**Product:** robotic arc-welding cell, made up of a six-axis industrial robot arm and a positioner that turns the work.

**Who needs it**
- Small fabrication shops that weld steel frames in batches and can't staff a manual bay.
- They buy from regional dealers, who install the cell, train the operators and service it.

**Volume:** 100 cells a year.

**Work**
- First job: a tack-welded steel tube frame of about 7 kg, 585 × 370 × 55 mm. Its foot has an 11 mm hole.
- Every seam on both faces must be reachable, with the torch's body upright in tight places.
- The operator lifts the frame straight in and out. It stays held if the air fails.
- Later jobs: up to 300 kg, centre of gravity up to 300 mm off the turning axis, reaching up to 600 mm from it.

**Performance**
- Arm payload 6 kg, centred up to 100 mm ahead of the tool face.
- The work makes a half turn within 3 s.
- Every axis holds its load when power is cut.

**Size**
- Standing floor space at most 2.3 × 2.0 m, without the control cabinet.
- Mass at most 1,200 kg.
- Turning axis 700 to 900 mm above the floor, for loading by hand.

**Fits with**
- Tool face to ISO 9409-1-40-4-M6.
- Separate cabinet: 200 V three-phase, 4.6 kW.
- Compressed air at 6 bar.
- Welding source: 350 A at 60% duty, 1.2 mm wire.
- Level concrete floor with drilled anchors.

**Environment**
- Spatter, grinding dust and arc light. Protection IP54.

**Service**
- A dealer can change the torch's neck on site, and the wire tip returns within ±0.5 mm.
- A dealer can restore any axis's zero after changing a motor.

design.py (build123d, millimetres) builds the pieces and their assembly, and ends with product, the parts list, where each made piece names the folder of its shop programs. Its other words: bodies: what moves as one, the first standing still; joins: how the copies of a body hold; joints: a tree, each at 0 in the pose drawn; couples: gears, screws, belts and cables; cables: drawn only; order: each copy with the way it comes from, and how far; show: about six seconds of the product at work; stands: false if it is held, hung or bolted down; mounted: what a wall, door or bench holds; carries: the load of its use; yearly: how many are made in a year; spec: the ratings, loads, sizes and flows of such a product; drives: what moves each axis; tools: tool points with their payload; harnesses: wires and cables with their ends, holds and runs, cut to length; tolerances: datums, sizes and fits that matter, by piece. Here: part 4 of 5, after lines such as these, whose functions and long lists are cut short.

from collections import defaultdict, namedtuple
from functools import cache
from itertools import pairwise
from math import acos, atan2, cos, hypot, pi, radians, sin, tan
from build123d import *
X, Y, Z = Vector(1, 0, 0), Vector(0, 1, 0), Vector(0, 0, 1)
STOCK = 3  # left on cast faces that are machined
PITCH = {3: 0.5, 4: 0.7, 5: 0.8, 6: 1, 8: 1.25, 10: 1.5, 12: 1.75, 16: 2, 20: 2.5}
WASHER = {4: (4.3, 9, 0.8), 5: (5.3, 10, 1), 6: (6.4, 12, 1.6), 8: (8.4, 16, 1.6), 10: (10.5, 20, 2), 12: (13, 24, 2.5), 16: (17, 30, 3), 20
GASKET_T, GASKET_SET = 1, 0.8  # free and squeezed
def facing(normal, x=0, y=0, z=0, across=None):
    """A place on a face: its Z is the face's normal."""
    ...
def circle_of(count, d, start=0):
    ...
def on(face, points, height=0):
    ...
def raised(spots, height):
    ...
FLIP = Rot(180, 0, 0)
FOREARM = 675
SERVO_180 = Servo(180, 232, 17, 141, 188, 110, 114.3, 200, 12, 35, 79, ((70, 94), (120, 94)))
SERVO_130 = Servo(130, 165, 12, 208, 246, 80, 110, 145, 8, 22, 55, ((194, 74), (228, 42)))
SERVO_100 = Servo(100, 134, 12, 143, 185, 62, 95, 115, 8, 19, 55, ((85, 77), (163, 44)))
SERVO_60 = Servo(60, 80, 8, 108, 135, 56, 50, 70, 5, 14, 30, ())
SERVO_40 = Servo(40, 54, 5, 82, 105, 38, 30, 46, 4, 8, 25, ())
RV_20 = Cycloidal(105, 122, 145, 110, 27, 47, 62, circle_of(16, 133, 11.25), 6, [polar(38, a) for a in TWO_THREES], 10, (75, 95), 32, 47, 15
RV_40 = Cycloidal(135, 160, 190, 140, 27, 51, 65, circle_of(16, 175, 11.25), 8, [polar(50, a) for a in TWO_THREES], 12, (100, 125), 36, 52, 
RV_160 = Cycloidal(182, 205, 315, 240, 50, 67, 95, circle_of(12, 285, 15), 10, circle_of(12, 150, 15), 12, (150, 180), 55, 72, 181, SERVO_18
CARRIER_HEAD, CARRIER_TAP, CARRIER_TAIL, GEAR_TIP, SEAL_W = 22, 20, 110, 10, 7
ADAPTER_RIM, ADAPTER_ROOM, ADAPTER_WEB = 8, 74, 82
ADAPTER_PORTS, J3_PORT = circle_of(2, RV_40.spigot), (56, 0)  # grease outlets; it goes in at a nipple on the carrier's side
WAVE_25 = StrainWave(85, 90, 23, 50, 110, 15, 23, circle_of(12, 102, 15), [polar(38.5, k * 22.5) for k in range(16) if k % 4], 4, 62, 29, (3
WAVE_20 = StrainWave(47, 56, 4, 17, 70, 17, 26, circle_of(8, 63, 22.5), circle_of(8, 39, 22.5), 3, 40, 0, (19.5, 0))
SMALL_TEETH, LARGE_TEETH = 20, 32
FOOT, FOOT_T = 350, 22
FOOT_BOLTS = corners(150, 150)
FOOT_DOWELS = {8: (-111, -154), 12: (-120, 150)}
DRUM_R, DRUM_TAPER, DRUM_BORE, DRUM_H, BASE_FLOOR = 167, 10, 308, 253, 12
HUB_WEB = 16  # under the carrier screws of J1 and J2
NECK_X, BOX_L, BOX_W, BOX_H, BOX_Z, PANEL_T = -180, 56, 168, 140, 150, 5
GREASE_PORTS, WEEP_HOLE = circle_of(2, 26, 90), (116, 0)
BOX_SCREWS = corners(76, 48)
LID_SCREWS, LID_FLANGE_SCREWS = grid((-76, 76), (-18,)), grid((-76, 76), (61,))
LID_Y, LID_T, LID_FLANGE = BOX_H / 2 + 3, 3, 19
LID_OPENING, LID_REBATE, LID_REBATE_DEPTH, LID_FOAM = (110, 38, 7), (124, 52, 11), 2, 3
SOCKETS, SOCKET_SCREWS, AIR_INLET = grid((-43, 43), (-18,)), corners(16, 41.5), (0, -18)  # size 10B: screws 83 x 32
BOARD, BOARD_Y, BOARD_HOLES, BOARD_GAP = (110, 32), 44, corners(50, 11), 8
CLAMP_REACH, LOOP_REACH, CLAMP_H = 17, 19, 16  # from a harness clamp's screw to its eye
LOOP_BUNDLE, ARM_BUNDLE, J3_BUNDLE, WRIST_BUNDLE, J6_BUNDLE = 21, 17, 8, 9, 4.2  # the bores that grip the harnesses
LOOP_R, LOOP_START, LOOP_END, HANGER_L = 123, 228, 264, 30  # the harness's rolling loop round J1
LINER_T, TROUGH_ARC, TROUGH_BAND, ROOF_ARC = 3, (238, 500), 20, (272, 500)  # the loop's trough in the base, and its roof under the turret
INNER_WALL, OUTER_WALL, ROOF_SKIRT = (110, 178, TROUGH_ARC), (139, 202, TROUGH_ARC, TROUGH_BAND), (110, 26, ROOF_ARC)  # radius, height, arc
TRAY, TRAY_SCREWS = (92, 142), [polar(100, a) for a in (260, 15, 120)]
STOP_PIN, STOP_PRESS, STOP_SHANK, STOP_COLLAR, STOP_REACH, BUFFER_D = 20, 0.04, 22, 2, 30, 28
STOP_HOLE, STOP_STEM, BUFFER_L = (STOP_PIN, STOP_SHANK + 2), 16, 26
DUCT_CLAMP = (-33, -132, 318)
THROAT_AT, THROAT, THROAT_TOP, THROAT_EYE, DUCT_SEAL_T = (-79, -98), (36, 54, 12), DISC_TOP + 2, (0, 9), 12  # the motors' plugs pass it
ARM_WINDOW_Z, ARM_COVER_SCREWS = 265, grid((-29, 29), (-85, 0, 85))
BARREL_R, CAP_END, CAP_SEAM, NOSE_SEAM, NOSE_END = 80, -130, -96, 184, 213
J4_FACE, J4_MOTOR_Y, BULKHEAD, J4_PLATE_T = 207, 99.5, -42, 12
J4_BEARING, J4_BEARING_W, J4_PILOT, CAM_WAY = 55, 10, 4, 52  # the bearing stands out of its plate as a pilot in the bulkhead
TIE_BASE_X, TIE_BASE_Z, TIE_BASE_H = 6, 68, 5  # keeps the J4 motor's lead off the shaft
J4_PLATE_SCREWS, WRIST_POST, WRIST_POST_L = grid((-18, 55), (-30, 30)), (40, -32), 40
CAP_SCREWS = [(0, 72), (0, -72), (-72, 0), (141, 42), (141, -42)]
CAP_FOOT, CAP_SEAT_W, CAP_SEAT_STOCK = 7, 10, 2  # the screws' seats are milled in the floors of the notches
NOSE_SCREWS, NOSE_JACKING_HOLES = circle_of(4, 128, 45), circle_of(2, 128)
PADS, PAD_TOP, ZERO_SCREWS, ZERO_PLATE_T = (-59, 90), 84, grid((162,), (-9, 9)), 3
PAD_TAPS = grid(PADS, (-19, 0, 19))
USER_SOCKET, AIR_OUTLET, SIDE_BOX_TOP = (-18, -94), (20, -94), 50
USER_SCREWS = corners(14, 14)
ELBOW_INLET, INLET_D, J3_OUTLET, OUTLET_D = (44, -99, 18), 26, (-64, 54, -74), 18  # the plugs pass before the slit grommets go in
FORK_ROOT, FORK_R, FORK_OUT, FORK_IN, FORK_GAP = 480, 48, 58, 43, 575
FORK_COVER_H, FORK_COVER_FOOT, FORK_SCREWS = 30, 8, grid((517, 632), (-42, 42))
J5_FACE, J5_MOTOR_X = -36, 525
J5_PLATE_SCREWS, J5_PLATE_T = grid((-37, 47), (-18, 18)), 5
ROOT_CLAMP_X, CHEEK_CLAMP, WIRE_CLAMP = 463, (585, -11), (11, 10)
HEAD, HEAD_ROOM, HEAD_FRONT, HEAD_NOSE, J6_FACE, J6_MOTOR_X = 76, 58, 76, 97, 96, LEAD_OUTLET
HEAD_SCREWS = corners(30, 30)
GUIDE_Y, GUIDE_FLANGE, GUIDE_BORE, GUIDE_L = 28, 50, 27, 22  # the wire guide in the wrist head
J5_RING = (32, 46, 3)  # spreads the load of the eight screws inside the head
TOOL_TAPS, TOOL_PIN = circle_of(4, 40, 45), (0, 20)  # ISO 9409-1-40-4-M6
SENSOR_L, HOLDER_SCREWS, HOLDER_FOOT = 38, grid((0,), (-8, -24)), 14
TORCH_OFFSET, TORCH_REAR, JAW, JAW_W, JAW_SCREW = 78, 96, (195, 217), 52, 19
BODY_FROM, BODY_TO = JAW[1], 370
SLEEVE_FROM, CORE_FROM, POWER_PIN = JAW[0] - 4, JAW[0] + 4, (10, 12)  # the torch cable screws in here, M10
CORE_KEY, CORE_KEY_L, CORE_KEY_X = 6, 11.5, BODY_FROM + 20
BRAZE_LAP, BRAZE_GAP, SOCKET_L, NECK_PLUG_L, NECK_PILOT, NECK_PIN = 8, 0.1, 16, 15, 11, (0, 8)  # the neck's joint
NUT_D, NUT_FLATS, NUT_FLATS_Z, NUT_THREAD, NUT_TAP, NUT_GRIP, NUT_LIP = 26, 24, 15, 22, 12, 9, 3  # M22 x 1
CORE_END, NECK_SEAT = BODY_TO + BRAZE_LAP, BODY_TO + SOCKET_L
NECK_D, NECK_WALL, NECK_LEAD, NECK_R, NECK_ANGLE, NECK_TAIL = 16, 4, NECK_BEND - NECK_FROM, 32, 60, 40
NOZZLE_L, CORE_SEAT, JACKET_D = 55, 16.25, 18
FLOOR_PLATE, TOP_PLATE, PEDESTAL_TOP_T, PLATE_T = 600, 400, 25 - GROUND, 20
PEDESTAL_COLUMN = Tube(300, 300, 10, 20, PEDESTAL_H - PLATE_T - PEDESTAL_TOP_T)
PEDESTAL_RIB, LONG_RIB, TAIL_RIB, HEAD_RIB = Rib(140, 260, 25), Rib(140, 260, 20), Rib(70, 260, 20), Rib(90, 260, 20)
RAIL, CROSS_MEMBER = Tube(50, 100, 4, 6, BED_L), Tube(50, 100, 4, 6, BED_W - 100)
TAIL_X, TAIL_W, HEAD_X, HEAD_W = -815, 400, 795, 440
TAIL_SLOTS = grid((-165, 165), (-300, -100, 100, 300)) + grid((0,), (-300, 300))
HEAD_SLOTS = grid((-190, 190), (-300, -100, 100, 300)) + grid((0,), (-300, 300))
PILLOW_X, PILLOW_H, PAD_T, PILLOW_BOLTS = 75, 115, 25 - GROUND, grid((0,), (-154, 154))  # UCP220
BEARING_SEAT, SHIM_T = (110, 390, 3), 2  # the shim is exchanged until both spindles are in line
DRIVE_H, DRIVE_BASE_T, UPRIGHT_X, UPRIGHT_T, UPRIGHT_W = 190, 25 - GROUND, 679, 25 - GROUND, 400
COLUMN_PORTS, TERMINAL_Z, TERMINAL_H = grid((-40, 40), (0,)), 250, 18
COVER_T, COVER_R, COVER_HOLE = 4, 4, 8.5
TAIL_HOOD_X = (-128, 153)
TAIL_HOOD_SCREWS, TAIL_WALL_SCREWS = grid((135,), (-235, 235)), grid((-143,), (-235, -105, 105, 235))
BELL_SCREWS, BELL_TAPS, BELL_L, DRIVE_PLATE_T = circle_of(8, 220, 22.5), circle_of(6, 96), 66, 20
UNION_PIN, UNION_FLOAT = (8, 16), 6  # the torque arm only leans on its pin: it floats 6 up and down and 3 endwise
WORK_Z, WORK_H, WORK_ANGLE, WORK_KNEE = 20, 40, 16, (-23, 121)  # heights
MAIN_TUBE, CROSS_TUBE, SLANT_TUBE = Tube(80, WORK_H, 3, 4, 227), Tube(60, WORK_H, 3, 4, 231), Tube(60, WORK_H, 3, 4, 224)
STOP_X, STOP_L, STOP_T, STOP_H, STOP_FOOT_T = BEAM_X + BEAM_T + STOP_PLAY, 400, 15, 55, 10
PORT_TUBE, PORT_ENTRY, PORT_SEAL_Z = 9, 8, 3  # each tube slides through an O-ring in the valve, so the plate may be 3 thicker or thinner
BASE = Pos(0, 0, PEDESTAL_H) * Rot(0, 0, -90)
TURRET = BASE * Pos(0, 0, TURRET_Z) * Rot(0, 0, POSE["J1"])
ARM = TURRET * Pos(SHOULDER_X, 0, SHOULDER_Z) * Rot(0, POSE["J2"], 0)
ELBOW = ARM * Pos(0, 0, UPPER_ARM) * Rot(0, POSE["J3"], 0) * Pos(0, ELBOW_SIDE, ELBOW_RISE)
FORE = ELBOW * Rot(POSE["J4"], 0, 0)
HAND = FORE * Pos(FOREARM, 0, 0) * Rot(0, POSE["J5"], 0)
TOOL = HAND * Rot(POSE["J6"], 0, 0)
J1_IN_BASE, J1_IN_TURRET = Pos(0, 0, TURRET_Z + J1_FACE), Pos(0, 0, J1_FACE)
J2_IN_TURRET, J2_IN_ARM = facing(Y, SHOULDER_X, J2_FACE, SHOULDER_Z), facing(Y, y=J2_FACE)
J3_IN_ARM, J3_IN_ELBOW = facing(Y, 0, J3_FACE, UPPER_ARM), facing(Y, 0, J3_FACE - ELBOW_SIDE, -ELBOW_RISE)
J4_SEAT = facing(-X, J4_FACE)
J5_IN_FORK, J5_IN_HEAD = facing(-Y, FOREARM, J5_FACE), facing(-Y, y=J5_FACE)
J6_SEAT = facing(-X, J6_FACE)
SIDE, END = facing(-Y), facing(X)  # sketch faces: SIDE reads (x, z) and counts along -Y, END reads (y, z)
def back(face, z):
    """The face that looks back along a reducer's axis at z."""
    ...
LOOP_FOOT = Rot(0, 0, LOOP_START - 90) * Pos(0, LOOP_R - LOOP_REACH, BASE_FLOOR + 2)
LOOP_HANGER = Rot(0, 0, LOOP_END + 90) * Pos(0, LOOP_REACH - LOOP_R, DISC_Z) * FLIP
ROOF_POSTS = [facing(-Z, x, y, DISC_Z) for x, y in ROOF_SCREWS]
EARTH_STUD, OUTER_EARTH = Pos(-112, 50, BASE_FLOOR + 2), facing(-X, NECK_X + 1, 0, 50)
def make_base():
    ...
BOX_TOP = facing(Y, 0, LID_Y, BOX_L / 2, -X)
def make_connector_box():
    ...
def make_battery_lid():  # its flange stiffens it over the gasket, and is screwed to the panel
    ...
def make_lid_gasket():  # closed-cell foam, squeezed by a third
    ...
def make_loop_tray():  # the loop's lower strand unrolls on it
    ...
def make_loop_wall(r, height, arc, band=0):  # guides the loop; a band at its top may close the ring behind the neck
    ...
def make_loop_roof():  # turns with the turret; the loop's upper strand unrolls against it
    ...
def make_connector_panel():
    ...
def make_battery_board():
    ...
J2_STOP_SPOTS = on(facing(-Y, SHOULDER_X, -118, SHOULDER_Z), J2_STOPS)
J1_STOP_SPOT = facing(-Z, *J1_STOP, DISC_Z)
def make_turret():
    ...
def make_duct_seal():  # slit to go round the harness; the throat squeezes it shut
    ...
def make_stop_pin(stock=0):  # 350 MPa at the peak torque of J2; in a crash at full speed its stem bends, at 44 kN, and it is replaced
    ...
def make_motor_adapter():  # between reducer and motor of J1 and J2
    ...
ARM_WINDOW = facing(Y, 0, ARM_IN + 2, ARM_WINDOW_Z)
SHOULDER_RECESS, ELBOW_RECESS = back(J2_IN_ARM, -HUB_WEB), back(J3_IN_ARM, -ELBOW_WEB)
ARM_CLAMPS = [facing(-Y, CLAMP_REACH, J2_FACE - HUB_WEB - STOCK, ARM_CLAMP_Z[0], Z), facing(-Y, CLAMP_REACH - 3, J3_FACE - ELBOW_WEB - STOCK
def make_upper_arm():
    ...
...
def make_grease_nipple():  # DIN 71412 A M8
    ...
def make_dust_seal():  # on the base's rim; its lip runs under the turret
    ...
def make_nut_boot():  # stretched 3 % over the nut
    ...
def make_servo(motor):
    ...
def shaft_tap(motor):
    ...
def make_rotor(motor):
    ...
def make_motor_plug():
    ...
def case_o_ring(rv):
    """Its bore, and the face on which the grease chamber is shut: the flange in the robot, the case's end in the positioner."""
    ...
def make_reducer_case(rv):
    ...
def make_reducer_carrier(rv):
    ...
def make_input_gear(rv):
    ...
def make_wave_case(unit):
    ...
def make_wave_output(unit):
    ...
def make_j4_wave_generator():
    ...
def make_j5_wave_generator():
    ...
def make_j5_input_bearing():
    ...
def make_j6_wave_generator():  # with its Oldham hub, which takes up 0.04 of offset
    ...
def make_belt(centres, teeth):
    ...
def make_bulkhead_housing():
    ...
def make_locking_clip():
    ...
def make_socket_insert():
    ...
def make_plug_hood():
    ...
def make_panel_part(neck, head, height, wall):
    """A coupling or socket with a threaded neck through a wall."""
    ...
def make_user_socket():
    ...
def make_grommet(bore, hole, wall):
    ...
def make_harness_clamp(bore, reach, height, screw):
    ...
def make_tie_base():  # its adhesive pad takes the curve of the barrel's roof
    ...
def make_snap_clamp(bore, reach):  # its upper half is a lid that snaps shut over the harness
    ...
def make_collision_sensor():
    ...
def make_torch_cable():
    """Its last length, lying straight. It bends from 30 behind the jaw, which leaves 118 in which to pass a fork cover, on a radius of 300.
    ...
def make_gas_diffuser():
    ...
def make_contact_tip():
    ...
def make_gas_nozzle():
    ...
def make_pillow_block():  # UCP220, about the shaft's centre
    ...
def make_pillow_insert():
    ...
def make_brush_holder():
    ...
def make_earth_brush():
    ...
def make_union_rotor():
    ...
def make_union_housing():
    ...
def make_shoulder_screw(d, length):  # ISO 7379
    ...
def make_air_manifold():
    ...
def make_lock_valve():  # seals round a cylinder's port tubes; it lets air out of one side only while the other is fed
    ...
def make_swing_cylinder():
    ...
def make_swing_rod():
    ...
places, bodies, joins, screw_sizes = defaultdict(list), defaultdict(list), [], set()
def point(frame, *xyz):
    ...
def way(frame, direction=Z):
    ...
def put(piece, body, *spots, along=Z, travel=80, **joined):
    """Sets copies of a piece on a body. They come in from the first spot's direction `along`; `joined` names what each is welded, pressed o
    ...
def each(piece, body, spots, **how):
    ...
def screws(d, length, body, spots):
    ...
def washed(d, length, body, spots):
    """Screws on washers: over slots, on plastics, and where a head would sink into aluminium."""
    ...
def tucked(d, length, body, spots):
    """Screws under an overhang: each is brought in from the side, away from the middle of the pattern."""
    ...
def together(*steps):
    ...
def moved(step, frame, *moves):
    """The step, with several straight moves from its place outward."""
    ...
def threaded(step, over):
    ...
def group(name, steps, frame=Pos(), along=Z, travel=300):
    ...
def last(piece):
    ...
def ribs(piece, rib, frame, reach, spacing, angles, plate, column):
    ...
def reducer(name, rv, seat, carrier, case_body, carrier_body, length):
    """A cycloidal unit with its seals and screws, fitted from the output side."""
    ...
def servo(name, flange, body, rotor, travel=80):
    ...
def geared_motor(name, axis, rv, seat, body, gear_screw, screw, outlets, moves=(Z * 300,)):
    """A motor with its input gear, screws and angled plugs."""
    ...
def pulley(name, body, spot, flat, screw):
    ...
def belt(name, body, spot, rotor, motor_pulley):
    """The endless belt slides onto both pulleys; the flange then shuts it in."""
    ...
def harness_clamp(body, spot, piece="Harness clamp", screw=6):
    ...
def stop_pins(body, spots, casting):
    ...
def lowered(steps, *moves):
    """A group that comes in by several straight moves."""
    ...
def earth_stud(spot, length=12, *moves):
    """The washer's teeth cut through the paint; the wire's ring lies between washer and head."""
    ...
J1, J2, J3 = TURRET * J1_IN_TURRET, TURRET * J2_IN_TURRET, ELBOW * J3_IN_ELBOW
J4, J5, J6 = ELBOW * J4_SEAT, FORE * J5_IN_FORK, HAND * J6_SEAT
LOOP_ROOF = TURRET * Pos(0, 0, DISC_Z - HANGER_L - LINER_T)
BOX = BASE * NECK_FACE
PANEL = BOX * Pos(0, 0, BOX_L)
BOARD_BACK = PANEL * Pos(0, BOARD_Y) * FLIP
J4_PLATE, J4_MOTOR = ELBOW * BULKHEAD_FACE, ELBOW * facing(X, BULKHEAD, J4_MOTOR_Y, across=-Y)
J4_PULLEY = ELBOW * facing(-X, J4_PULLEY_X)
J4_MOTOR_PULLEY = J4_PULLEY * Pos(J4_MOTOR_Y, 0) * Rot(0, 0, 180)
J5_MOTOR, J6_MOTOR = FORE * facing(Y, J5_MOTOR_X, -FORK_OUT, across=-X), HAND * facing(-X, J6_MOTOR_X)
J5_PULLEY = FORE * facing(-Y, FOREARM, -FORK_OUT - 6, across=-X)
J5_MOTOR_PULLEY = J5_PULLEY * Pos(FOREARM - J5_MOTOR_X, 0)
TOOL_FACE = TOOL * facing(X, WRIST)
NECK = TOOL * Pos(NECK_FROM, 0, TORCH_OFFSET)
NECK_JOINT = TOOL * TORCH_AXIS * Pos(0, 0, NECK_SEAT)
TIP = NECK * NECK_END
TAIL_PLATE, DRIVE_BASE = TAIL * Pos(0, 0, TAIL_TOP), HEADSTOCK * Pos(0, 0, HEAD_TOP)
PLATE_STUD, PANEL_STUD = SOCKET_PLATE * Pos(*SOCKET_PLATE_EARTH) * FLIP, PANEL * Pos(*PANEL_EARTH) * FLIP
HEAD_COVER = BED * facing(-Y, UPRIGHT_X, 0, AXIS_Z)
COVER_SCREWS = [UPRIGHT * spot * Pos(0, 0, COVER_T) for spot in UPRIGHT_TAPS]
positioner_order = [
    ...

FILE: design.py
    *group("tail cover", [
        put("Tail cover", "ground", TAIL_PLATE * END),
        put("Tail end wall", "ground", TAIL_PLATE * facing(X, TAIL_HOOD_X[0]), along=-Z, glue="Tail cover-1"),  # solvent cement
        put("Tail front wall", "ground", TAIL_PLATE * facing(X, TAIL_HOOD_X[1] - COVER_T), glue="Tail cover-1")]),  # solvent cement
    *washed(6, 16, "ground", on(TAIL_PLATE, TAIL_HOOD_SCREWS + TAIL_WALL_SCREWS, COVER_T)),
    *group("head cover", [
        put("Head cover", "ground", HEAD_COVER),
        put("Head side wall", "ground", HEAD_COVER * Pos(0, 0, UPRIGHT_W / 2), glue="Head cover-1"),  # solvent cement
        put("Head side wall", "ground", HEAD_COVER * Pos(0, 0, -UPRIGHT_W / 2 - COVER_T), along=-Z, glue="Head cover-1")], along=X),  # solvent cement
    *[step for spots in (COVER_SCREWS[:3], COVER_SCREWS[3:5], COVER_SCREWS[5:]) for step in washed(6, 16, "ground", spots)],
]

arm_order = [
    put("Base", "ground", BASE),
    put("Dust seal", "ground", BASE * Pos(0, 0, DRUM_H), glue="Base-1"),
    *harness_clamp("ground", BASE * LOOP_FOOT, "Loop clamp"),
    *lowered(group("loop trough", [
        put("Loop tray", "ground", BASE * Pos(0, 0, BASE_FLOOR)),
        *[put(f"Loop {side} wall", "ground", BASE * Pos(0, 0, BASE_FLOOR + LINER_T), weld="Loop tray-1") for side in ("inner", "outer")]]), Z * 4.8, Y * 9.5, Z * 300),  # past the stop lug
    *washed(4, 12, "ground", on(BASE, TRAY_SCREWS, BASE_FLOOR + LINER_T)),
    *group("turret", [
        put("Turret", "turret", TURRET),
        *stop_pins("turret", [TURRET * spot for spot in (J1_STOP_SPOT, *J2_STOP_SPOTS)], "Turret-1"),
        put("Clamp post", "turret", *[TURRET * spot for spot in (LOOP_HANGER, *ROOF_POSTS)]),
        *[step for axis, seat, carrier, link in (("J1", J1, BASE * J1_IN_BASE, "ground"), ("J2", J2, ARM * J2_IN_ARM, "upper arm")) for step in (
            *group(f"{axis} adapter", [
                put("Motor adapter", "turret", seat),
                put("Main input seal", "turret", seat * Pos(0, 0, ADAPTER_WEB), along=-Z, press=last("Motor adapter")),
                put("Set screw M8x8", "turret", *on(seat, ADAPTER_PORTS, RV_40.motor_z), travel=10)], seat, -Z),
            *reducer("Main", RV_40, seat, carrier, "turret", link, 45))],
        *group("loop roof", [
            put("Loop roof", "turret", LOOP_ROOF),
            put("Loop skirt", "turret", LOOP_ROOF * Pos(0, 0, -ROOF_SKIRT[1]), along=-Z, weld="Loop roof-1")], along=-Z),
        *washed(6, 12, "turret", raised([TURRET * spot for spot in ROOF_POSTS], HANGER_L + LINER_T)),
        *harness_clamp("turret", TURRET * LOOP_HANGER * Pos(0, 0, HANGER_L), "Loop clamp"),
        *harness_clamp("turret", TURRET * Pos(*DUCT_CLAMP) * Rot(0, 0, 180))]),
    screws(12, 30, "ground", on(back(BASE * J1_IN_BASE, -HUB_WEB), RV_40.taps)),
    *[put(piece, "ground", spot, travel=10) for piece, spot in zip(("Grease nipple", "Set screw M8x8"), on(back(BASE * J1_IN_BASE, -HUB_WEB - STOCK), GREASE_PORTS))],
    *geared_motor("Main", "J1", RV_40, J1 * Rot(0, 0, 180), "turret", 50, 25, (-90, 0), (Z * 130, X * 300)),
    *geared_motor("Main", "J2", RV_40, J2 * Rot(0, 0, 90), "turret", 50, 25, (0, 0)),
    put("Upper arm", "upper arm", ARM, along=-Y),
    *washed(12, 35, "upper arm", on(ARM * SHOULDER_RECESS, RV_40.taps)),
    *harness_clamp("upper arm", ARM * ARM_CLAMPS[0]),
    *group("elbow", [
        put("Elbow housing", "elbow", ELBOW),
        moved(put("Tie base", "elbow", ELBOW * Pos(TIE_BASE_X, 0), glue="Elbow housing-1"), ELBOW, -Z * 70, X * 250),
        *reducer("Elbow", RV_20, J3, ARM * J3_IN_ARM, "elbow", "upper arm", 30),
        put("Elbow input seal", "elbow", ELBOW * J3_MOTOR * Pos(0, 0, -18), press="Elbow housing-1"),
        *geared_motor("Elbow", "J3", RV_20, J3 * Rot(0, 0, 180), "elbow", 100, 25, (0, 0)),
        *stop_pins("elbow", [ELBOW * J3_STOP_SPOT], "Elbow housing-1"),
        put("Set screw M8x8", "elbow", ELBOW * J3_MOTOR * Pos(*J3_PORT), travel=10),
        put("Set screw M8x8", "elbow", *on(ELBOW, PAD_TAPS, PAD_TOP - 2), travel=12),
        together(put("J4 reducer case", "elbow", J4, along=-Z), put("J4 reducer output", "forearm", FORE * J4_SEAT)),
        put("Dowel 4x16", "forearm", FORE * J4_SEAT * Pos(*WAVE_25.dowel, -8), along=-Z, travel=20, press="J4 reducer output-1"),
        screws(4, 16, "elbow", on(back(J4, WAVE_25.front), WAVE_25.bolts)),
        *group("nose", [
            put("Nose ring", "elbow", ELBOW * NOSE_FACE),
            put("J4 output seal", "elbow", ELBOW * NOSE_FACE * Pos(0, 0, 13), along=-Z, press="Nose ring-1")], ELBOW, X),
        screws(5, 30, "elbow", on(ELBOW * facing(X, NOSE_END - 7), NOSE_SCREWS)),
        put("Zero plate", "elbow", ELBOW * Pos(0, 0, PAD_TOP)),
        screws(4, 10, "elbow", on(ELBOW, ZERO_SCREWS, PAD_TOP + ZERO_PLATE_T)),
        put("User socket", "elbow", ELBOW * Pos(*USER_SOCKET, SIDE_BOX_TOP)),
        screws(3, 10, "elbow", on(ELBOW * Pos(*USER_SOCKET), USER_SCREWS, SIDE_BOX_TOP + 3)),
        put("Air coupling", "elbow", ELBOW * Pos(*AIR_OUTLET, SIDE_BOX_TOP))], ELBOW, Y),
    *washed(10, 30, "upper arm", on(ARM * ELBOW_RECESS, RV_20.taps)),
    put("Grease nipple", "upper arm", *raised([ARM * SHOULDER_RECESS, ARM * ELBOW_RECESS], STOCK), travel=10),
    *harness_clamp("upper arm", ARM * ARM_CLAMPS[1]),
]
# The main harness comes finished and tested, and is drawn in here from the base's neck, plugs first, while the arm's window and the elbow's rear are open.
# Turning J1 brings the turret's loop clamp and throat to the neck. A spare goes in the same way.
ARM_OPEN = last("Screw M6x12")

wrist_order = [
    moved(put("Duct seal", "turret", TURRET * Pos(*THROAT_AT, THROAT_TOP - DUCT_SEAL_T), press="Turret-1"), TURRET, -Z * 20),
    put("Harness grommet", "elbow", ELBOW * facing(X, *ELBOW_INLET), travel=10, press="Elbow housing-1"),
    put("Branch grommet", "elbow", ELBOW * facing(Y, *J3_OUTLET), travel=10, press="Elbow housing-1"),
    *earth_stud(BASE * EARTH_STUD, 12, Z * 120, -X * 150),
    *group("J4 motor", [
        put("J4 shaft", "J4 shaft", ELBOW * END),
        together(put("J4 bearing outer ring", "elbow", J4_PLATE * Pos(0, 0, -J4_PILOT)), put("J4 bearing inner ring", "J4 shaft", J4_PLATE * Pos(0, 0, -J4_PILOT), press="J4 shaft-1")),
        put("J4 wave generator", "J4 shaft", J4, along=-Z),
        put("Set screw M5x6", "J4 shaft", ELBOW * facing(Y, J4_SHAFT_END - J4_SOCKET / 2, 24), travel=10),
        put("J4 motor plate", "elbow", J4_PLATE),
        *harness_clamp("elbow", J4_PLATE * J4_CLAMP_SPOT, "Wrist clamp", 4),
        put("Wrist post", "elbow", J4_PLATE * Pos(*WRIST_POST, J4_PLATE_T)),
        servo("J4", J4_MOTOR, "elbow", "J4 rotor"),
        *washed(5, 20, "elbow", on(J4_PLATE, J4_MOTOR_SLOTS, J4_PLATE_T))], ELBOW, -X),
    screws(6, 20, "elbow", on(J4_PLATE, J4_PLATE_SCREWS, J4_PLATE_T)),
    *pulley("J4 shaft pulley", "J4 shaft", J4_PULLEY, 17, 8),
    *pulley("J4 motor pulley", "J4 rotor", J4_MOTOR_PULLEY, 6, 8),
    *belt("J4 belt", "elbow", J4_PULLEY, "J4 rotor", J4_MOTOR_PULLEY),
    *harness_clamp("elbow", J4_PLATE * Pos(*WRIST_POST, J4_PLATE_T + WRIST_POST_L), "Wrist clamp", 4),
    *group("forearm", [
        put("Forearm", "forearm", FORE),
        put("Guide tube", "forearm", FORE * END, along=-Z, glue="Forearm-1")], FORE, X, 320),  # the guide tube is set in two-part epoxy, on bare, degreased faces
    *[moved(put("Washer M4", "forearm", FORE * spot), FORE, X * 12, Vector(0, spot.position.Y, spot.position.Z) * 3) for spot in ROOT_SEATS],
    *tucked(4, 20, "forearm", raised([FORE * spot for spot in ROOT_SEATS], WASHER[4][2])),
    {**put("Wrist head", "wrist", HAND, travel=200), "from": way(FORE, X)},
    *group("J5 reducer", [  # the dowel is pressed while the cup is empty and stands on an anvil; the input side goes in afterwards
        together(put("Wrist reducer output", "wrist", HAND * J5_IN_HEAD), put("Wrist reducer case", "forearm", J5)),
        put("Dowel 4x12", "wrist", HAND * J5_IN_HEAD * Pos(*WAVE_20.dowel, -6), along=-Z, travel=20, press="Wrist reducer output-1"),
        together(put("J5 wave generator", "J5 shaft", J5 * Rot(0, 0, 180), travel=40), put("J5 input bearing", "forearm", J5))], J5, travel=80),
    screws(3, 16, "forearm", on(J5, WAVE_20.bolts, WAVE_20.back)),
    put("J5 washer ring", "wrist", HAND * RING_SEAT, travel=100),
    screws(3, 16, "wrist", on(HAND * RING_SEAT, WAVE_20.taps, J5_RING[2])),
    put("Wire guide", "wrist", HAND * GUIDE_SEAT, glue="Wrist head-1"),  # the wire guide is set in two-part epoxy, on bare, degreased faces
    together(put("J5 bearing outer ring", "wrist", HAND * facing(Y, y=HEAD / 2 - 7), press="Wrist head-1"),
             put("J5 bearing inner ring", "forearm", HAND * facing(Y, y=HEAD / 2 - 7))),

    put("Trunnion", "forearm", FORE * TRUNNION_SEAT),
    screws(3, 12, "forearm", on(FORE * TRUNNION_SEAT, WAVE_20.bolts, 22)),
    *group("J5 motor", [
        put("J5 motor plate", "forearm", FORE * J5_PLATE),
        servo("Wrist", J5_MOTOR, "forearm", "J5 rotor"),
        screws(4, 10, "forearm", on(J5_MOTOR, circle_of(4, SERVO_40.circle, 45), SERVO_40.flange))], FORE, -Y),
    *washed(4, 12, "forearm", on(FORE * J5_PLATE, J5_PLATE_SCREWS, J5_PLATE_T)),
    *pulley("J5 pulley", "J5 shaft", J5_PULLEY, 3, 12),
    *pulley("J5 pulley", "J5 rotor", J5_MOTOR_PULLEY, 3, 12),
    *belt("J5 belt", "forearm", J5_PULLEY, "J5 rotor", J5_MOTOR_PULLEY),
    *group("J6 motor", [
        servo("Wrist", J6_MOTOR, "wrist", "J6 rotor"),
        put("J6 motor flange", "wrist", HAND * facing(X, J6_MOTOR_X)),
        screws(4, 12, "wrist", on(J6_MOTOR, circle_of(4, SERVO_40.circle, 45), SERVO_40.flange)),
        put("J6 wave generator", "J6 rotor", J6, along=-Z),
        screws(3, 10, "J6 rotor", [HAND * facing(X, J6_MOTOR_X + SERVO_40.reach + 4)])], HAND, X, 160),
    together(put("Wrist reducer case", "wrist", J6, along=-Z), put("Wrist reducer output", "tool", TOOL * J6_SEAT)),
    screws(3, 20, "wrist", on(back(J6, WAVE_20.front), WAVE_20.bolts)),
    put("Wrist nose", "wrist", HAND * HEAD_FACE),
    screws(4, 20, "wrist", on(HAND * HEAD_FACE, HEAD_SCREWS, WRIST_NOSE_L - 9)),
    put("Tool flange", "tool", TOOL * facing(X, J6_FACE)),
    screws(3, 16, "tool", on(TOOL_FACE, WAVE_20.taps, -5)),
    *harness_clamp("forearm", FORE * ROOT_CLAMP_SPOT, "Wrist clamp", 4),
    *harness_clamp("forearm", FORE * CHEEK_CLAMP_SPOT, "Wire clamp", 4),
]
WRIST_OPEN = last("Screw M4x10")

closing_order = [
    put("Tube grommet", "forearm", FORE * facing(-X, GUIDE_TUBE[2]), travel=10, press="Guide tube-1"),
    put("Wrist grommet", "wrist", HAND * GUIDE_SEAT * Pos(0, 0, GUIDE_L), travel=30, press="Wire guide-1"),
    put("Connector box", "ground", BOX),
    *group("connector panel", [
        put("Connector panel", "ground", PANEL),
        put("Bulkhead housing", "ground", *on(PANEL, SOCKETS, PANEL_T)),
        screws(4, 8, "ground", [spot for socket in on(PANEL, SOCKETS, PANEL_T) for spot in on(socket, SOCKET_SCREWS, 4)]),
        *[put("Socket insert", "ground", socket, press=f"Bulkhead housing-{k}") for k, socket in enumerate(on(PANEL, SOCKETS, PANEL_T), 1)],
        put("Air coupling", "ground", PANEL * Pos(*AIR_INLET, PANEL_T)),
        *earth_stud(PANEL_STUD, 8),
        put("Board spacer", "ground", *on(BOARD_BACK, BOARD_HOLES)),
        put("Battery board", "ground", BOARD_BACK * Pos(0, 0, BOARD_GAP)),
        screws(3, 8, "ground", on(BOARD_BACK, BOARD_HOLES, BOARD_GAP + 1.6))], PANEL),
    screws(5, 70, "ground", on(PANEL, BOX_SCREWS, PANEL_T)),
    put("Lid gasket", "ground", BOX * BOX_TOP * Pos(0, 0, -LID_REBATE_DEPTH), travel=20),
    put("Battery lid", "ground", BOX * BOX_TOP, travel=25),
    screws(4, 10, "ground", on(BOX * BOX_TOP, LID_SCREWS, LID_T)),
    *washed(4, 8, "ground", on(PANEL, LID_FLANGE_SCREWS, PANEL_T + LID_T)),
    put("Earth lock washer", "ground", BASE * OUTER_EARTH, travel=20),  # for the installer's bonding conductor
    *washed(6, 12, "ground", raised([BASE * OUTER_EARTH], 0.7)),
    put("Plug hood", "ground", *on(PANEL, SOCKETS, PANEL_T + 29)),
    *[put("Locking clip", "ground", socket * Rot(0, 0, angle), along=Y, travel=20, clamp=[f"Bulkhead housing-{k}", f"Plug hood-{k}"])
      for k, socket in enumerate(on(PANEL, SOCKETS, PANEL_T), 1) for angle in (0, 180)],
    put("Arm cover", "upper arm", ARM * ARM_WINDOW, travel=20),
    screws(4, 10, "upper arm", on(ARM * ARM_WINDOW, ARM_COVER_SCREWS, 2)),
    put("Cap gasket", "elbow", ELBOW * REAR_FACE),
    put("Rear cap", "elbow", ELBOW * REAR_FACE * Pos(0, 0, GASKET_SET)),
    screws(5, 16, "elbow", on(ELBOW * REAR_FACE, CAP_SCREWS, GASKET_SET + CAP_FOOT)),
    *[step for face in FORK_FACES for step in (
        put("Fork gasket", "forearm", FORE * face),
        put("Fork cover", "forearm", FORE * face * Pos(0, 0, GASKET_SET)),
        screws(4, 16, "forearm", on(FORE * face, FORK_SCREWS, GASKET_SET + FORK_COVER_FOOT)))],
    put("Collision sensor", "tool", TOOL_FACE),
    screws(6, 16, "tool", on(TOOL_FACE, TOOL_TAPS, 8)),
    *group("torch holder", [
        put("Torch holder", "tool", TOOL),
        *each("Dowel 4x16", "tool", raised([TOOL * spot for spot in HOLDER_PINS], -8), travel=20, press="Torch holder-1")], TOOL, X, 80),
    screws(6, 25, "tool", on(TOOL * END, HOLDER_SCREWS, HOLDER_X + HOLDER_FOOT)),
    *group("torch", [  # the torch's insulation is set in epoxy
        put("Torch core", "tool", TOOL * TORCH_AXIS),
        put("Neck socket", "tool", NECK_JOINT * Pos(0, 0, -SOCKET_L), solder="Torch core-1"),
        put("Dowel 3x8", "tool", NECK_JOINT * Pos(*NECK_PIN, -4.5), press="Neck socket-1"),
        put("Torch housing", "tool", TOOL * facing(-Y, BODY_FROM, 0, TORCH_OFFSET), along=-X, travel=180, glue="Torch core-1"),
        put("Core key", "tool", TOOL * Pos(CORE_KEY_X, 0, TORCH_OFFSET - 16), along=-Z, glue=["Torch housing-1", "Torch core-1"]),
        put("Torch sleeve", "tool", TOOL * TORCH_AXIS, along=-Z, travel=30, glue="Torch core-1")], TOOL, X, 40),
    put("Torch clamp", "tool", TOOL * TORCH_AXIS * Pos(0, 0, JAW[0]), along=Y, clamp="Torch sleeve-1"),
    screws(5, 20, "tool", on(TOOL, JAW_SCREWS, TORCH_OFFSET + 11)),
    put("Torch cable", "tool", TOOL * TORCH_AXIS, along=-Z, travel=18),
    put("Neck O-ring", "tool", TOOL * TORCH_AXIS * Pos(0, 0, CORE_END + 0.6), travel=20),
    *group("neck", [
        put("Torch neck", "tool", NECK),
        put("Neck plug", "tool", NECK_JOINT, along=-Z, solder="Torch neck-1"),
        threaded(put("Neck nut", "tool", NECK_JOINT * Pos(0, 0, -NUT_GRIP)), "Torch neck-1"),
        threaded(put("Neck jacket", "tool", NECK, glue="Torch neck-1"), "Torch neck-1"),
        threaded(put("Nut boot", "tool", NECK_JOINT * Pos(0, 0, -NUT_GRIP)), "Torch neck-1"),
        put("Gas diffuser", "tool", TIP),
        put("Contact tip", "tool", TIP),
        put("Gas nozzle", "tool", TIP)], TOOL, X, 40),
]


cell_order = [
    *positioner_order,
    *group("pedestal", [
        put("Floor plate", "ground", Pos()),
        put("Pedestal column", "ground", Pos(0, 0, PLATE_T), weld="Floor plate-1"),
        *ribs("Pedestal rib", PEDESTAL_RIB, Pos(0, 0, PLATE_T), PEDESTAL_COLUMN.w / 2, 108, (0, 90, 180, 270), "Floor plate-1", "Pedestal column-1"),
        put("Pedestal top", "ground", BASE * Pos(0, 0, -PEDESTAL_TOP_T), weld="Pedestal column-1")]),
    *[put(f"Foot dowel {d}", "ground", BASE * Pos(*place, -20), press="Pedestal top-1") for d, place in FOOT_DOWELS.items()],
    *group("robot", arm_order + wrist_order + closing_order),
    *tucked(16, 40, "ground", on(BASE, FOOT_BOLTS, FOOT_T - 2)),
]


def copies(name, piece):
    return [place * piece for place in places[name]]


if __name__ == "__main__":
    assembly = Compound(children=[
        *copies("Bed rail", make_tube(RAIL)),  # Bed rail
        *copies("Cross member", make_cross_member()),  # Cross member
        *copies("Bed foot", make_bed_foot()),  # Bed foot
        *copies("Tail deck", make_deck(TAIL_W, TAIL_SLOTS)),  # Tail deck
        *copies("Head deck", make_deck(HEAD_W, HEAD_SLOTS)),  # Head deck
        *copies("Head base", make_stand_base(HEAD_W, HEAD_SLOTS, 0)),  # Head base
        *copies("Head column", make_head_column()),  # Head column
        *copies("Head long rib", make_rib(LONG_RIB)),  # Head long rib
        *copies("Head rib", make_rib(HEAD_RIB)),  # Head rib
        *copies("Head top", make_head_top()),  # Head top
        *copies("Washer M16", make_ring(*WASHER[16])),  # Washer M16
        *copies("Screw M16x40", make_cap_screw(16, 40)),  # Screw M16x40
        *copies("Bearing pad", make_bearing_pad(PAD_T)),  # Bearing pad
        *copies("Tail base", make_stand_base(TAIL_W, TAIL_SLOTS, 90)),  # Tail base
        *copies("Tail column", make_tail_column()),  # Tail column
        *copies("Tail long rib", make_rib(LONG_RIB)),  # Tail long rib
        *copies("Tail rib", make_rib(TAIL_RIB)),  # Tail rib
        *copies("Tail top", make_tail_top()),  # Tail top
        *copies("Stand socket", make_panel_part(25, 26, 24, 8)),  # Stand socket
        *copies("Socket plate", make_socket_plate()),  # Socket plate
        *copies("Screw M6x8", make_cap_screw(6, 8)),  # Screw M6x8
        *copies("Air coupling", make_panel_part(16, 19, 22, 8)),  # Air coupling
        *copies("Earth terminal", make_spacer(10, 32, TERMINAL_H, 8)),  # Earth terminal
        *copies("Screw M10x16", make_cap_screw(10, 16)),  # Screw M10x16
        *copies("Drive base", make_drive_base()),  # Drive base
        *copies("Drive upright", make_drive_upright()),  # Drive upright
        *copies("Drive gusset", make_drive_gusset()),  # Drive gusset
        *copies("Earth lock washer", make_ring(6.4, 11, 0.7)),  # Earth lock washer
        *copies("Screw M6x12", make_cap_screw(6, 12)),  # Screw M6x12
        *copies("Positioner case O-ring", make_o_ring(case_o_ring(RV_160)[0], 2)),  # Positioner case O-ring
        *copies("Positioner reducer case", make_reducer_case(RV_160)),  # Positioner reducer case
        *copies("Positioner reducer carrier", make_reducer_carrier(RV_160)),  # Positioner reducer carrier
        *copies("Positioner reducer bearing", make_ring(*RV_160.bearing, 12)),  # Positioner reducer bearing
        *copies("Washer M10", make_ring(*WASHER[10])),  # Washer M10
        *copies("Screw M10x40", make_cap_screw(10, 40)),  # Screw M10x40
        *copies("Positioner carrier O-ring", make_o_ring(RV_160.sleeve + 14, 2)),  # Positioner carrier O-ring
        *copies("Motor bell", make_motor_bell()),  # Motor bell
        *copies("Grease nipple", make_grease_nipple()),  # Grease nipple
        *copies("Positioner input seal", make_lip_seal(RV_160.sleeve, RV_160.seal)),  # Positioner input seal
        *copies("Screw M8x25", make_cap_screw(8, 25)),  # Screw M8x25
        *copies("Drive motor plate", make_drive_motor_plate()),  # Drive motor plate
        *copies("Positioner motor", make_servo(SERVO_180)),  # Positioner motor
        *copies("Positioner rotor", make_rotor(SERVO_180)),  # Positioner rotor
        *copies("Positioner input gear", make_input_gear(RV_160)),  # Positioner input gear
        *copies("Screw M12x35", make_cap_screw(12, 35)),  # Screw M12x35
        *copies("Motor plug", make_motor_plug()),  # Motor plug
        *copies("Head faceplate", make_head_faceplate()),  # Head faceplate
        *copies("Dowel 10x40", make_dowel(10, 40)),  # Dowel 10x40
        *copies("Screw M12x40", make_cap_screw(12, 40)),  # Screw M12x40
        *copies("Faceplate", make_faceplate()),  # Faceplate
        *copies("Screw M12x25", make_cap_screw(12, 25)),  # Screw M12x25
        *copies("Eye bolt", make_eye_bolt()),  # Eye bolt
        *copies("Screw M16x30", make_cap_screw(16, 30)),  # Screw M16x30
        *copies("Brush holder", make_brush_holder()),  # Brush holder
        *copies("Earth brush", make_earth_brush()),  # Earth brush
        *copies("Screw M6x16", make_cap_screw(6, 16)),  # Screw M6x16
        *copies("Bearing shim", make_bearing_pad(SHIM_T)),  # Bearing shim
        *copies("Stub shaft", make_stub_shaft()),  # Stub shaft
        *copies("Pillow block", make_pillow_block()),  # Pillow block
        *copies("Pillow block insert", make_pillow_insert()),  # Pillow block insert
        *copies("Set screw M10x12", make_set_screw(10, 12)),  # Set screw M10x12
        *copies("Washer M20", make_ring(*WASHER[20])),  # Washer M20
        *copies("Screw M20x90", make_cap_screw(20, 90)),  # Screw M20x90
        *copies("Union housing", make_union_housing()),  # Union housing
        *copies("Shoulder screw", make_shoulder_screw(*UNION_PIN)),  # Shoulder screw
        *copies("Union rotor", make_union_rotor()),  # Union rotor
        *copies("Screw M5x12", make_cap_screw(5, 12)),  # Screw M5x12
        *copies("Fixture plate", make_fixture_plate()),  # Fixture plate
        *copies("Dowel 10x30", make_dowel(10, 30)),  # Dowel 10x30
        *copies("Bracket disc", make_bracket_disc()),  # Bracket disc
        *copies("Bracket shelf", make_bracket_shelf()),  # Bracket shelf
        *copies("Bracket gusset", make_gusset(80, 50)),  # Bracket gusset
        *copies("Bracket stiffener", make_gusset(148, 36)),  # Bracket stiffener
        *copies("Washer M12", make_ring(*WASHER[12])),  # Washer M12
        *copies("Side locator", make_side_locator()),  # Side locator
        *copies("Corner locator", make_corner_locator()),  # Corner locator
        *copies("End locator", make_end_locator()),  # End locator
        *copies("Screw M6x30", make_cap_screw(6, 30)),  # Screw M6x30
        *copies("Slotted locator", make_slotted_locator()),  # Slotted locator
        *copies("Washer M8", make_ring(*WASHER[8])),  # Washer M8
        *copies("Screw M8x35", make_cap_screw(8, 35)),  # Screw M8x35
        *copies("Rear beam locator", make_rear_beam_locator()),  # Rear beam locator
        *copies("Front beam locator", make_front_beam_locator()),  # Front beam locator
        *copies("Locating pin", make_locating_pin()),  # Locating pin
        *copies("Stop wall", make_stop_wall()),  # Stop wall
        *copies("Stop foot", make_stop_foot()),  # Stop foot
        *copies("Stop gusset", make_gusset(50, STOP_H - STOP_FOOT_T)),  # Stop gusset
        *copies("Work foot", make_work_foot()),  # Work foot
        *copies("Work main tube", make_tube(MAIN_TUBE)),  # Work main tube
        *copies("Work cross tube", make_mitred_member(CROSS_TUBE, 0, WORK_ANGLE, CROSS_TUBE_HOLES)),  # Work cross tube
        *copies("Work slant tube", make_mitred_member(SLANT_TUBE, -WORK_ANGLE, -WORK_ANGLE, SLANT_TUBE_HOLES)),  # Work slant tube
        *copies("Work beam", make_work_beam()),  # Work beam
        *copies("Work cap", make_work_cap()),  # Work cap
        *copies("Swing cylinder", make_swing_cylinder()),  # Swing cylinder
        *copies("Swing rod", make_swing_rod()),  # Swing rod
        *copies("Half-turn swing cylinder", make_swing_cylinder()),  # Half-turn swing cylinder
        *copies("Half-turn swing rod", make_swing_rod()),  # Half-turn swing rod
        *copies("Lock valve", make_lock_valve()),  # Lock valve
        *copies("Port O-ring", make_o_ring(PORT_TUBE, 1.5)),  # Port O-ring
        *copies("Clamp arm", make_clamp_arm()),  # Clamp arm
        *copies("Clamp pad", make_clamp_pad()),  # Clamp pad
        *copies("Screw M6x20", make_cap_screw(6, 20)),  # Screw M6x20
        *copies("Screw M5x75", make_cap_screw(5, 75)),  # Screw M5x75
        *copies("Air manifold", make_air_manifold()),  # Air manifold
        *copies("Hose clip", make_harness_clamp(12, CLAMP_REACH, CLAMP_H, 6)),  # Hose clip
        *copies("Spacer disc", make_spacer_disc()),  # Spacer disc
        *copies("Tail cover", make_tail_cover()),  # Tail cover
        *copies("Tail end wall", make_tail_end_wall()),  # Tail end wall
        *copies("Tail front wall", make_tail_front_wall()),  # Tail front wall
        *copies("Washer M6", make_ring(*WASHER[6])),  # Washer M6
        *copies("Head cover", make_head_cover()),  # Head cover
        *copies("Head side wall", make_head_side_wall()),  # Head side wall
        *copies("Base", make_base()),  # Base
        *copies("Dust seal", make_dust_seal()),  # Dust seal
        *copies("Loop clamp", make_snap_clamp(LOOP_BUNDLE, LOOP_REACH)),  # Loop clamp
        *copies("Loop tray", make_loop_tray()),  # Loop tray
        *copies("Loop inner wall", make_loop_wall(*INNER_WALL)),  # Loop inner wall
        *copies("Loop outer wall", make_loop_wall(*OUTER_WALL)),  # Loop outer wall
        *copies("Loop skirt", make_loop_wall(*ROOF_SKIRT)),  # Loop skirt
        *copies("Loop roof", make_loop_roof()),  # Loop roof
        *copies("Duct seal", make_duct_seal()),  # Duct seal
        *copies("Turret", make_turret()),  # Turret
        *copies("Stop pin", make_stop_pin()),  # Stop pin
        *copies("Stop buffer", make_ring(STOP_STEM, BUFFER_D, BUFFER_L)),  # Stop buffer
        *copies("Motor adapter", make_motor_adapter()),  # Motor adapter
        *copies("Main input seal", make_lip_seal(RV_40.sleeve, RV_40.seal)),  # Main input seal
        *copies("Set screw M8x8", make_set_screw(8, 8)),  # Set screw M8x8
        *copies("Main case O-ring", make_o_ring(RV_40.spigot + 4, 2)),  # Main case O-ring
        *copies("Main reducer case", make_reducer_case(RV_40)),  # Main reducer case
        *copies("Main reducer carrier", make_reducer_carrier(RV_40)),  # Main reducer carrier
        *copies("Main reducer bearing", make_ring(*RV_40.bearing, 12)),  # Main reducer bearing
        *copies("Screw M8x45", make_cap_screw(8, 45)),  # Screw M8x45
        *copies("Main carrier O-ring", make_o_ring(RV_40.sleeve + 14, 2)),  # Main carrier O-ring
        *copies("Clamp post", make_spacer(6, 13, HANGER_L, 10)),  # Clamp post
        *copies("Harness clamp", make_snap_clamp(ARM_BUNDLE, CLAMP_REACH)),  # Harness clamp
        *copies("Screw M12x30", make_cap_screw(12, 30)),  # Screw M12x30
        *copies("Main motor", make_servo(SERVO_130)),  # Main motor
        *copies("Main rotor", make_rotor(SERVO_130)),  # Main rotor
        *copies("Main input gear", make_input_gear(RV_40)),  # Main input gear
        *copies("Screw M6x50", make_cap_screw(6, 50)),  # Screw M6x50
        *copies("Upper arm", make_upper_arm()),  # Upper arm
        *copies("Elbow housing", make_elbow_housing()),  # Elbow housing
        *copies("Elbow case O-ring", make_o_ring(RV_20.spigot + 4, 2)),  # Elbow case O-ring
        *copies("Elbow reducer case", make_reducer_case(RV_20)),  # Elbow reducer case
        *copies("Elbow reducer carrier", make_reducer_carrier(RV_20)),  # Elbow reducer carrier
        *copies("Elbow reducer bearing", make_ring(*RV_20.bearing, 12)),  # Elbow reducer bearing
        *copies("Elbow carrier O-ring", make_o_ring(RV_20.sleeve + 14, 2)),  # Elbow carrier O-ring
        *copies("Elbow input seal", make_lip_seal(RV_20.sleeve, RV_20.seal)),  # Elbow input seal
        *copies("Elbow motor", make_servo(SERVO_100)),  # Elbow motor
        *copies("Elbow rotor", make_rotor(SERVO_100)),  # Elbow rotor
        *copies("Elbow input gear", make_input_gear(RV_20)),  # Elbow input gear
        *copies("Screw M6x100", make_cap_screw(6, 100)),  # Screw M6x100
        *copies("J4 reducer case", make_wave_case(WAVE_25)),  # J4 reducer case
        *copies("J4 reducer output", make_wave_output(WAVE_25)),  # J4 reducer output
        *copies("J4 wave generator", make_j4_wave_generator()),  # J4 wave generator
        *copies("J4 shaft", make_j4_shaft()),  # J4 shaft
        *copies("Set screw M5x6", make_set_screw(5, 6)),  # Set screw M5x6
        *copies("Screw M4x16", make_cap_screw(4, 16)),  # Screw M4x16
        *copies("Nose ring", make_nose_ring()),  # Nose ring
        *copies("J4 output seal", make_lip_seal(WAVE_25.output, 105)),  # J4 output seal
        *copies("Screw M5x30", make_cap_screw(5, 30)),  # Screw M5x30
        *copies("Zero plate", make_zero_plate()),  # Zero plate
        *copies("Screw M4x10", make_cap_screw(4, 10)),  # Screw M4x10
        *copies("Tie base", make_tie_base()),  # Tie base
        *copies("J4 motor plate", make_j4_motor_plate()),  # J4 motor plate
        *copies("J4 bearing outer ring", make_outer_ring(42, J4_BEARING, J4_BEARING_W)),  # J4 bearing outer ring
        *copies("J4 bearing inner ring", make_inner_ring(35, 42, J4_BEARING_W)),  # J4 bearing inner ring
        *copies("Wrist clamp", make_harness_clamp(WRIST_BUNDLE, *WIRE_CLAMP, 4)),  # Wrist clamp
        *copies("Wrist post", make_spacer(4, 7, WRIST_POST_L, 8)),  # Wrist post
        *copies("J4 motor", make_servo(SERVO_60)),  # J4 motor
        *copies("J4 rotor", make_rotor(SERVO_60)),  # J4 rotor
        *copies("Washer M5", make_ring(*WASHER[5])),  # Washer M5
        *copies("Screw M5x20", make_cap_screw(5, 20)),  # Screw M5x20
        *copies("J4 shaft pulley", make_pulley(LARGE_TEETH, 35)),  # J4 shaft pulley
        *copies("Set screw M4x8", make_set_screw(4, 8)),  # Set screw M4x8
        *copies("J4 motor pulley", make_pulley(SMALL_TEETH, SERVO_60.shaft)),  # J4 motor pulley
        *copies("J4 belt", make_belt(J4_MOTOR_Y, LARGE_TEETH)),  # J4 belt
        *copies("Pulley flange", make_pulley_flange()),  # Pulley flange
        *copies("Button screw M3x6", make_button_screw()),  # Button screw M3x6
        *copies("Harness grommet", make_grommet(ARM_BUNDLE, INLET_D, 7)),  # Harness grommet
        *copies("Branch grommet", make_grommet(J3_BUNDLE, OUTLET_D, 8)),  # Branch grommet
        *copies("Screw M10x30", make_cap_screw(10, 30)),  # Screw M10x30
        *copies("Forearm", make_forearm()),  # Forearm
        *copies("Guide tube", make_guide_tube()),  # Guide tube
        *copies("Tube grommet", make_grommet(17, 21, 8)),  # Tube grommet
        *copies("Screw M4x20", make_cap_screw(4, 20)),  # Screw M4x20
        *copies("Wrist head", make_wrist_head()),  # Wrist head
        *copies("Wrist reducer case", make_wave_case(WAVE_20)),  # Wrist reducer case
        *copies("Wrist reducer output", make_wave_output(WAVE_20)),  # Wrist reducer output
        *copies("J5 wave generator", make_j5_wave_generator()),  # J5 wave generator
        *copies("J5 input bearing", make_j5_input_bearing()),  # J5 input bearing
        *copies("Screw M3x16", make_cap_screw(3, 16)),  # Screw M3x16
        *copies("Screw M3x12", make_cap_screw(3, 12)),  # Screw M3x12
        *copies("J5 bearing outer ring", make_outer_ring(44, 52, 7)),  # J5 bearing outer ring
        *copies("J5 bearing inner ring", make_inner_ring(40, 44, 7)),  # J5 bearing inner ring
        *copies("Trunnion", make_trunnion()),  # Trunnion
        *copies("Dowel 4x12", make_dowel(4, 12)),  # Dowel 4x12
        *copies("J5 washer ring", make_j5_washer_ring()),  # J5 washer ring
        *copies("Wire guide", make_wire_guide()),  # Wire guide
        *copies("Wrist grommet", make_grommet(J6_BUNDLE, GUIDE_BORE, 6)),  # Wrist grommet
        *copies("J5 motor plate", make_j5_motor_plate()),  # J5 motor plate
        *copies("Wrist motor", make_servo(SERVO_40)),  # Wrist motor
        *copies("Wrist rotor", make_rotor(SERVO_40)),  # Wrist rotor
        *copies("Washer M4", make_ring(*WASHER[4])),  # Washer M4
        *copies("Screw M4x12", make_cap_screw(4, 12)),  # Screw M4x12
        *copies("J5 pulley", make_pulley(SMALL_TEETH, SERVO_40.shaft)),  # J5 pulley
        *copies("Set screw M4x12", make_set_screw(4, 12)),  # Set screw M4x12
        *copies("J5 belt", make_belt(FOREARM - J5_MOTOR_X, SMALL_TEETH)),  # J5 belt
        *copies("J6 motor flange", make_j6_motor_flange()),  # J6 motor flange

        *copies("J6 wave generator", make_j6_wave_generator()),  # J6 wave generator
        *copies("Screw M3x10", make_cap_screw(3, 10)),  # Screw M3x10
        *copies("Screw M3x20", make_cap_screw(3, 20)),  # Screw M3x20
        *copies("Wrist nose", make_wrist_nose()),  # Wrist nose
        *copies("Tool flange", make_tool_flange()),  # Tool flange
        *copies("Wire clamp", make_harness_clamp(J6_BUNDLE, *WIRE_CLAMP, 4)),  # Wire clamp
        *copies("Connector box", make_connector_box()),  # Connector box
        *copies("Connector panel", make_connector_panel()),  # Connector panel
        *copies("Bulkhead housing", make_bulkhead_housing()),  # Bulkhead housing
        *copies("Screw M4x8", make_cap_screw(4, 8)),  # Screw M4x8
        *copies("Socket insert", make_socket_insert()),  # Socket insert
        *copies("Board spacer", make_spacer(3, 5.5, BOARD_GAP, 5)),  # Board spacer
        *copies("Battery board", make_battery_board()),  # Battery board
        *copies("Screw M3x8", make_cap_screw(3, 8)),  # Screw M3x8
        *copies("Screw M5x70", make_cap_screw(5, 70)),  # Screw M5x70
        *copies("User socket", make_user_socket()),  # User socket
        *copies("Lid gasket", make_lid_gasket()),  # Lid gasket
        *copies("Battery lid", make_battery_lid()),  # Battery lid
        *copies("Plug hood", make_plug_hood()),  # Plug hood
        *copies("Locking clip", make_locking_clip()),  # Locking clip
        *copies("Arm cover", make_arm_cover()),  # Arm cover
        *copies("Cap gasket", make_gasket(elbow_section(), elbow_section(6, 5), 5, CAP_SCREWS)),  # Cap gasket
        *copies("Rear cap", make_rear_cap()),  # Rear cap
        *copies("Screw M5x16", make_cap_screw(5, 16)),  # Screw M5x16
        *copies("Fork gasket", make_gasket(fork_outline(FORK_R - 0.5), fork_outline(FORK_R - 5.5), 4, FORK_SCREWS)),  # Fork gasket
        *copies("Fork cover", make_fork_cover()),  # Fork cover
        *copies("Collision sensor", make_collision_sensor()),  # Collision sensor
        *copies("Torch holder", make_torch_holder()),  # Torch holder
        *copies("Dowel 4x16", make_dowel(4, 16)),  # Dowel 4x16
        *copies("Screw M6x25", make_cap_screw(6, 25)),  # Screw M6x25
        *copies("Torch core", make_torch_core()),  # Torch core
        *copies("Core key", make_core_key()),  # Core key
        *copies("Neck socket", make_neck_socket()),  # Neck socket
        *copies("Dowel 3x8", make_dowel(3, 8)),  # Dowel 3x8
        *copies("Neck O-ring", make_o_ring(8, 1.5)),  # Neck O-ring
        *copies("Neck plug", make_neck_plug()),  # Neck plug
        *copies("Neck nut", make_neck_nut()),  # Neck nut
        *copies("Torch neck", make_torch_neck()),  # Torch neck
        *copies("Neck jacket", swan_neck(JACKET_D, NECK_D, BRAZE_LAP, 10)),  # Neck jacket
        *copies("Nut boot", make_nut_boot()),  # Nut boot
        *copies("Torch housing", make_torch_housing()),  # Torch housing
        *copies("Torch sleeve", make_torch_sleeve()),  # Torch sleeve
        *copies("Torch cable", make_torch_cable()),  # Torch cable
        *copies("Gas diffuser", make_gas_diffuser()),  # Gas diffuser
        *copies("Contact tip", make_contact_tip()),  # Contact tip
        *copies("Gas nozzle", make_gas_nozzle()),  # Gas nozzle
        *copies("Torch clamp", make_torch_clamp()),  # Torch clamp
        *copies("Floor plate", make_floor_plate()),  # Floor plate
        *copies("Pedestal column", make_pedestal_column()),  # Pedestal column
        *copies("Pedestal rib", make_rib(PEDESTAL_RIB)),  # Pedestal rib
        *copies("Pedestal top", make_pedestal_top()),  # Pedestal top
        *copies("Foot dowel 8", make_dowel(8, 40)),  # Foot dowel 8
        *copies("Foot dowel 12", make_dowel(12, 40)),  # Foot dowel 12
    ])

# ======== The product

ROBOT_GREY, FRAME_GREY, DARK_GREY, PLATE_GREY = "#808496 paint", "#60656a paint", "#505458 paint", "#939393 paint"
TAIL_BLUE, HEAD_BLUE, OCHRE = "#2c3f89 paint", "#2d337d paint", "#7a6414 paint"
STEEL, TEMPERED, LIGHT, CASTING = "mild steel S235", "steel C45", "aluminium 6061-T6", "aluminium A356"


def made(material, finish, *names, **more):
    return {name: {"folder": name.lower().replace(" ", "_"), "material": material, "finish": finish, **more} for name in names}


def bought(what, finish, grams, material="steel", **more):
    return {"bought": what, "finish": finish, "material": material, "grams": grams, **more}


def thread(d, depth, spots, male=False, pitch=None):
    return [{"male": male, "d": d, "pitch": pitch or PITCH[d], "from": point(spot), "to": point(spot, 0, 0, -depth)} for spot in spots]


def servo_pieces(name, motor, what, grams, finish=ROBOT_GREY):
    sockets = thread(22, 10, [facing(X, foot + 10, 0, z) for z, foot in motor.sockets], True, 1)
    flange = thread(motor.screw, motor.flange, on(FLIP, circle_of(4, motor.circle, 45)))
    what += " and multi-turn absolute encoder"
    return {f"{name} motor": bought(what, finish, 0.75 * grams, threads=flange if motor is SERVO_60 else sockets),
            f"{name} rotor": bought(what, "steel", 0.25 * grams, threads=thread(*shaft_tap(motor), [facing(-Z, z=-motor.reach)]))}


def reducer_pieces(name, rv, what, grams):
    bell = thread(8, 18, on(Pos(), BELL_SCREWS, rv.length)) if rv is RV_160 else []
    what += ", with angular contact main bearings"
    return {f"{name} reducer case": bought(what, "steel", 0.54 * grams, threads=bell),
            f"{name} reducer carrier": bought(what, "steel", 0.34 * grams, threads=thread(rv.tap, CARRIER_TAP, on(FLIP, rv.taps))),
            f"{name} reducer bearing": bought(what, "steel", 0.03 * grams),
            f"{name} input gear": bought(what, "blackened steel", 0.06 * grams),
            f"{name} input seal": bought(f"radial shaft seal DIN 3760 A {rv.sleeve} x {rv.seal} x {SEAL_W}", "black rubber", 20, "rubber FKM"),
            f"{name} case O-ring": {"bought": f"ORING {case_o_ring(rv)[0]}x2"},
            f"{name} carrier O-ring": {"bought": f"ORING {rv.sleeve + 14}x2"}}


J4_UNIT = "hollow strain wave reducer unit size 25, 50:1, with crossed roller bearing"
WRIST_UNIT = "flat strain wave reducer unit size 20, 50:1, with crossed roller bearing"
SWING_UNIT = "pneumatic swing clamp cylinder, bore 32, {} degrees and 10 mm straight stroke, double-acting, 6 bar"
HEAVY_DUTY = "heavy-duty connector size 10B, 42 poles and leading PE, 250 V 10 A"

pieces = {
    **made(STEEL, FRAME_GREY, "Floor plate", "Pedestal column", "Pedestal rib", "Pedestal top", "Bed rail", "Cross member", "Bed foot", "Tail deck", "Head deck"),
    **made(STEEL, TAIL_BLUE, "Tail base", "Tail column", "Tail rib", "Tail long rib", "Tail top", "Bearing pad"),
    **made(STEEL, HEAD_BLUE, "Head base", "Head column", "Head rib", "Head top", "Socket plate", "Drive base", "Drive upright", "Drive gusset"),
    **made(STEEL, HEAD_BLUE, "Head long rib", folder="tail_long_rib"),
    **made("PC", "#1030c8 clear plastic", "Tail cover", "Tail end wall", "Tail front wall"),
    **made("PC", "#1418a0 clear plastic", "Head cover", "Head side wall"),
    **made(STEEL, DARK_GREY, "Spacer disc", "Bracket disc", "Bracket shelf", "Bracket gusset", "Bracket stiffener"),
    **made(TEMPERED, FRAME_GREY, "Faceplate", "Head faceplate"),
    **made(TEMPERED, "steel", "Stub shaft"),
    **made("alloy steel 42CrMo4", "blackened steel", "Stop pin"),
    **made(LIGHT, "aluminium", "Motor bell", "Motor adapter", "J4 motor plate", "J6 motor flange", "J4 shaft pulley", "J4 motor pulley", "J5 pulley", "Guide tube", "Wire guide", "Torch holder", "Torch clamp"),
    **made(STEEL, PLATE_GREY, "Fixture plate", "Stop wall", "Stop foot", "Stop gusset", "Clamp arm", "Drive motor plate"),
    **made(TEMPERED, OCHRE, "Side locator", "Slotted locator", "Corner locator", "End locator", "Rear beam locator", "Front beam locator", "Locating pin"),
    **made("brass C360", "brass", "Clamp pad"),
    **{f"Work {name}": {"bought": "workpiece: tack-welded tube frame", "finish": PLATE_GREY if "tube" in name else DARK_GREY, "material": "steel", "prop": True}
       for name in ("main tube", "cross tube", "slant tube", "beam", "cap", "foot")},
    **made("ductile iron", ROBOT_GREY, "Base", "Turret"),
    **made("PP", "white plastic", "Loop tray", "Loop inner wall", "Loop outer wall", "Loop roof", "Loop skirt"),
    **made(CASTING, ROBOT_GREY, "Connector box", "Upper arm", "Elbow housing", "Rear cap", "Forearm", "Fork cover", "Wrist head"),
    **made(LIGHT, ROBOT_GREY, "Nose ring", "Wrist nose"),
    **made(STEEL, ROBOT_GREY, "Connector panel", "Battery lid", "Arm cover", "Zero plate"),
    **made(STEEL, "zinc steel", "J5 motor plate", "J5 washer ring", "Pulley flange", "Bearing shim"),
    **made("rubber NBR", "black rubber", "Cap gasket", "Fork gasket", "Duct seal"),
    **made("foam", "black rubber", "Lid gasket"),
    **made(TEMPERED, "blackened steel", "J4 shaft", "Trunnion", "Tool flange"),
    **made("FR4", "green", "Battery board"),
    **made("phenolic laminate", "#6c6670 plastic", "Torch housing", "Core key"),
    **made("phenolic laminate", "#d8d8dc plastic", "Torch sleeve"),
    **made("brass C260", "brass", "Torch core", "Neck plug"),
    **made("brass C260", "brass", "Neck socket", threads=thread(NUT_THREAD, NUT_TAP, [Pos(0, 0, SOCKET_L)], True, 1)),
    **made("brass C360", "brass", "Neck nut", threads=thread(NUT_THREAD, NUT_TAP, [FLIP], pitch=1)),
    **made("copper", "copper", "Torch neck", threads=thread(NECK_D, 10, [NECK_END], True, 1)),
    "Torch cable": bought("coaxial MIG torch cable 350 A with crimped power pin M10", "#d8d8dc plastic", 90, "copper", threads=thread(*POWER_PIN, [facing(-Z, z=CORE_FROM)], True)),
    "Neck jacket": bought("silicone-coated glass fibre sleeving 16 x 1, 260 C, spatter-proof", "#d8d8dc plastic", 5, "silicone"),
    "Nut boot": bought("insulating silicone boot for a torch neck's nut", "#d8d8dc plastic", 5, "silicone"),
    "Neck O-ring": {"bought": "ORING 8x1.5", "material": "rubber FKM"},
    **servo_pieces("Main", SERVO_130, "AC servo motor 130 frame 200 V 1500 W 4.8 N m 3000 rpm (4500 top) with 24 V brake 12 N m", 9000),
    **servo_pieces("Elbow", SERVO_100, "AC servo motor 100 frame 200 V 1000 W 3.2 N m 3000 rpm (5000 top) with 24 V brake 7.8 N m", 4500),
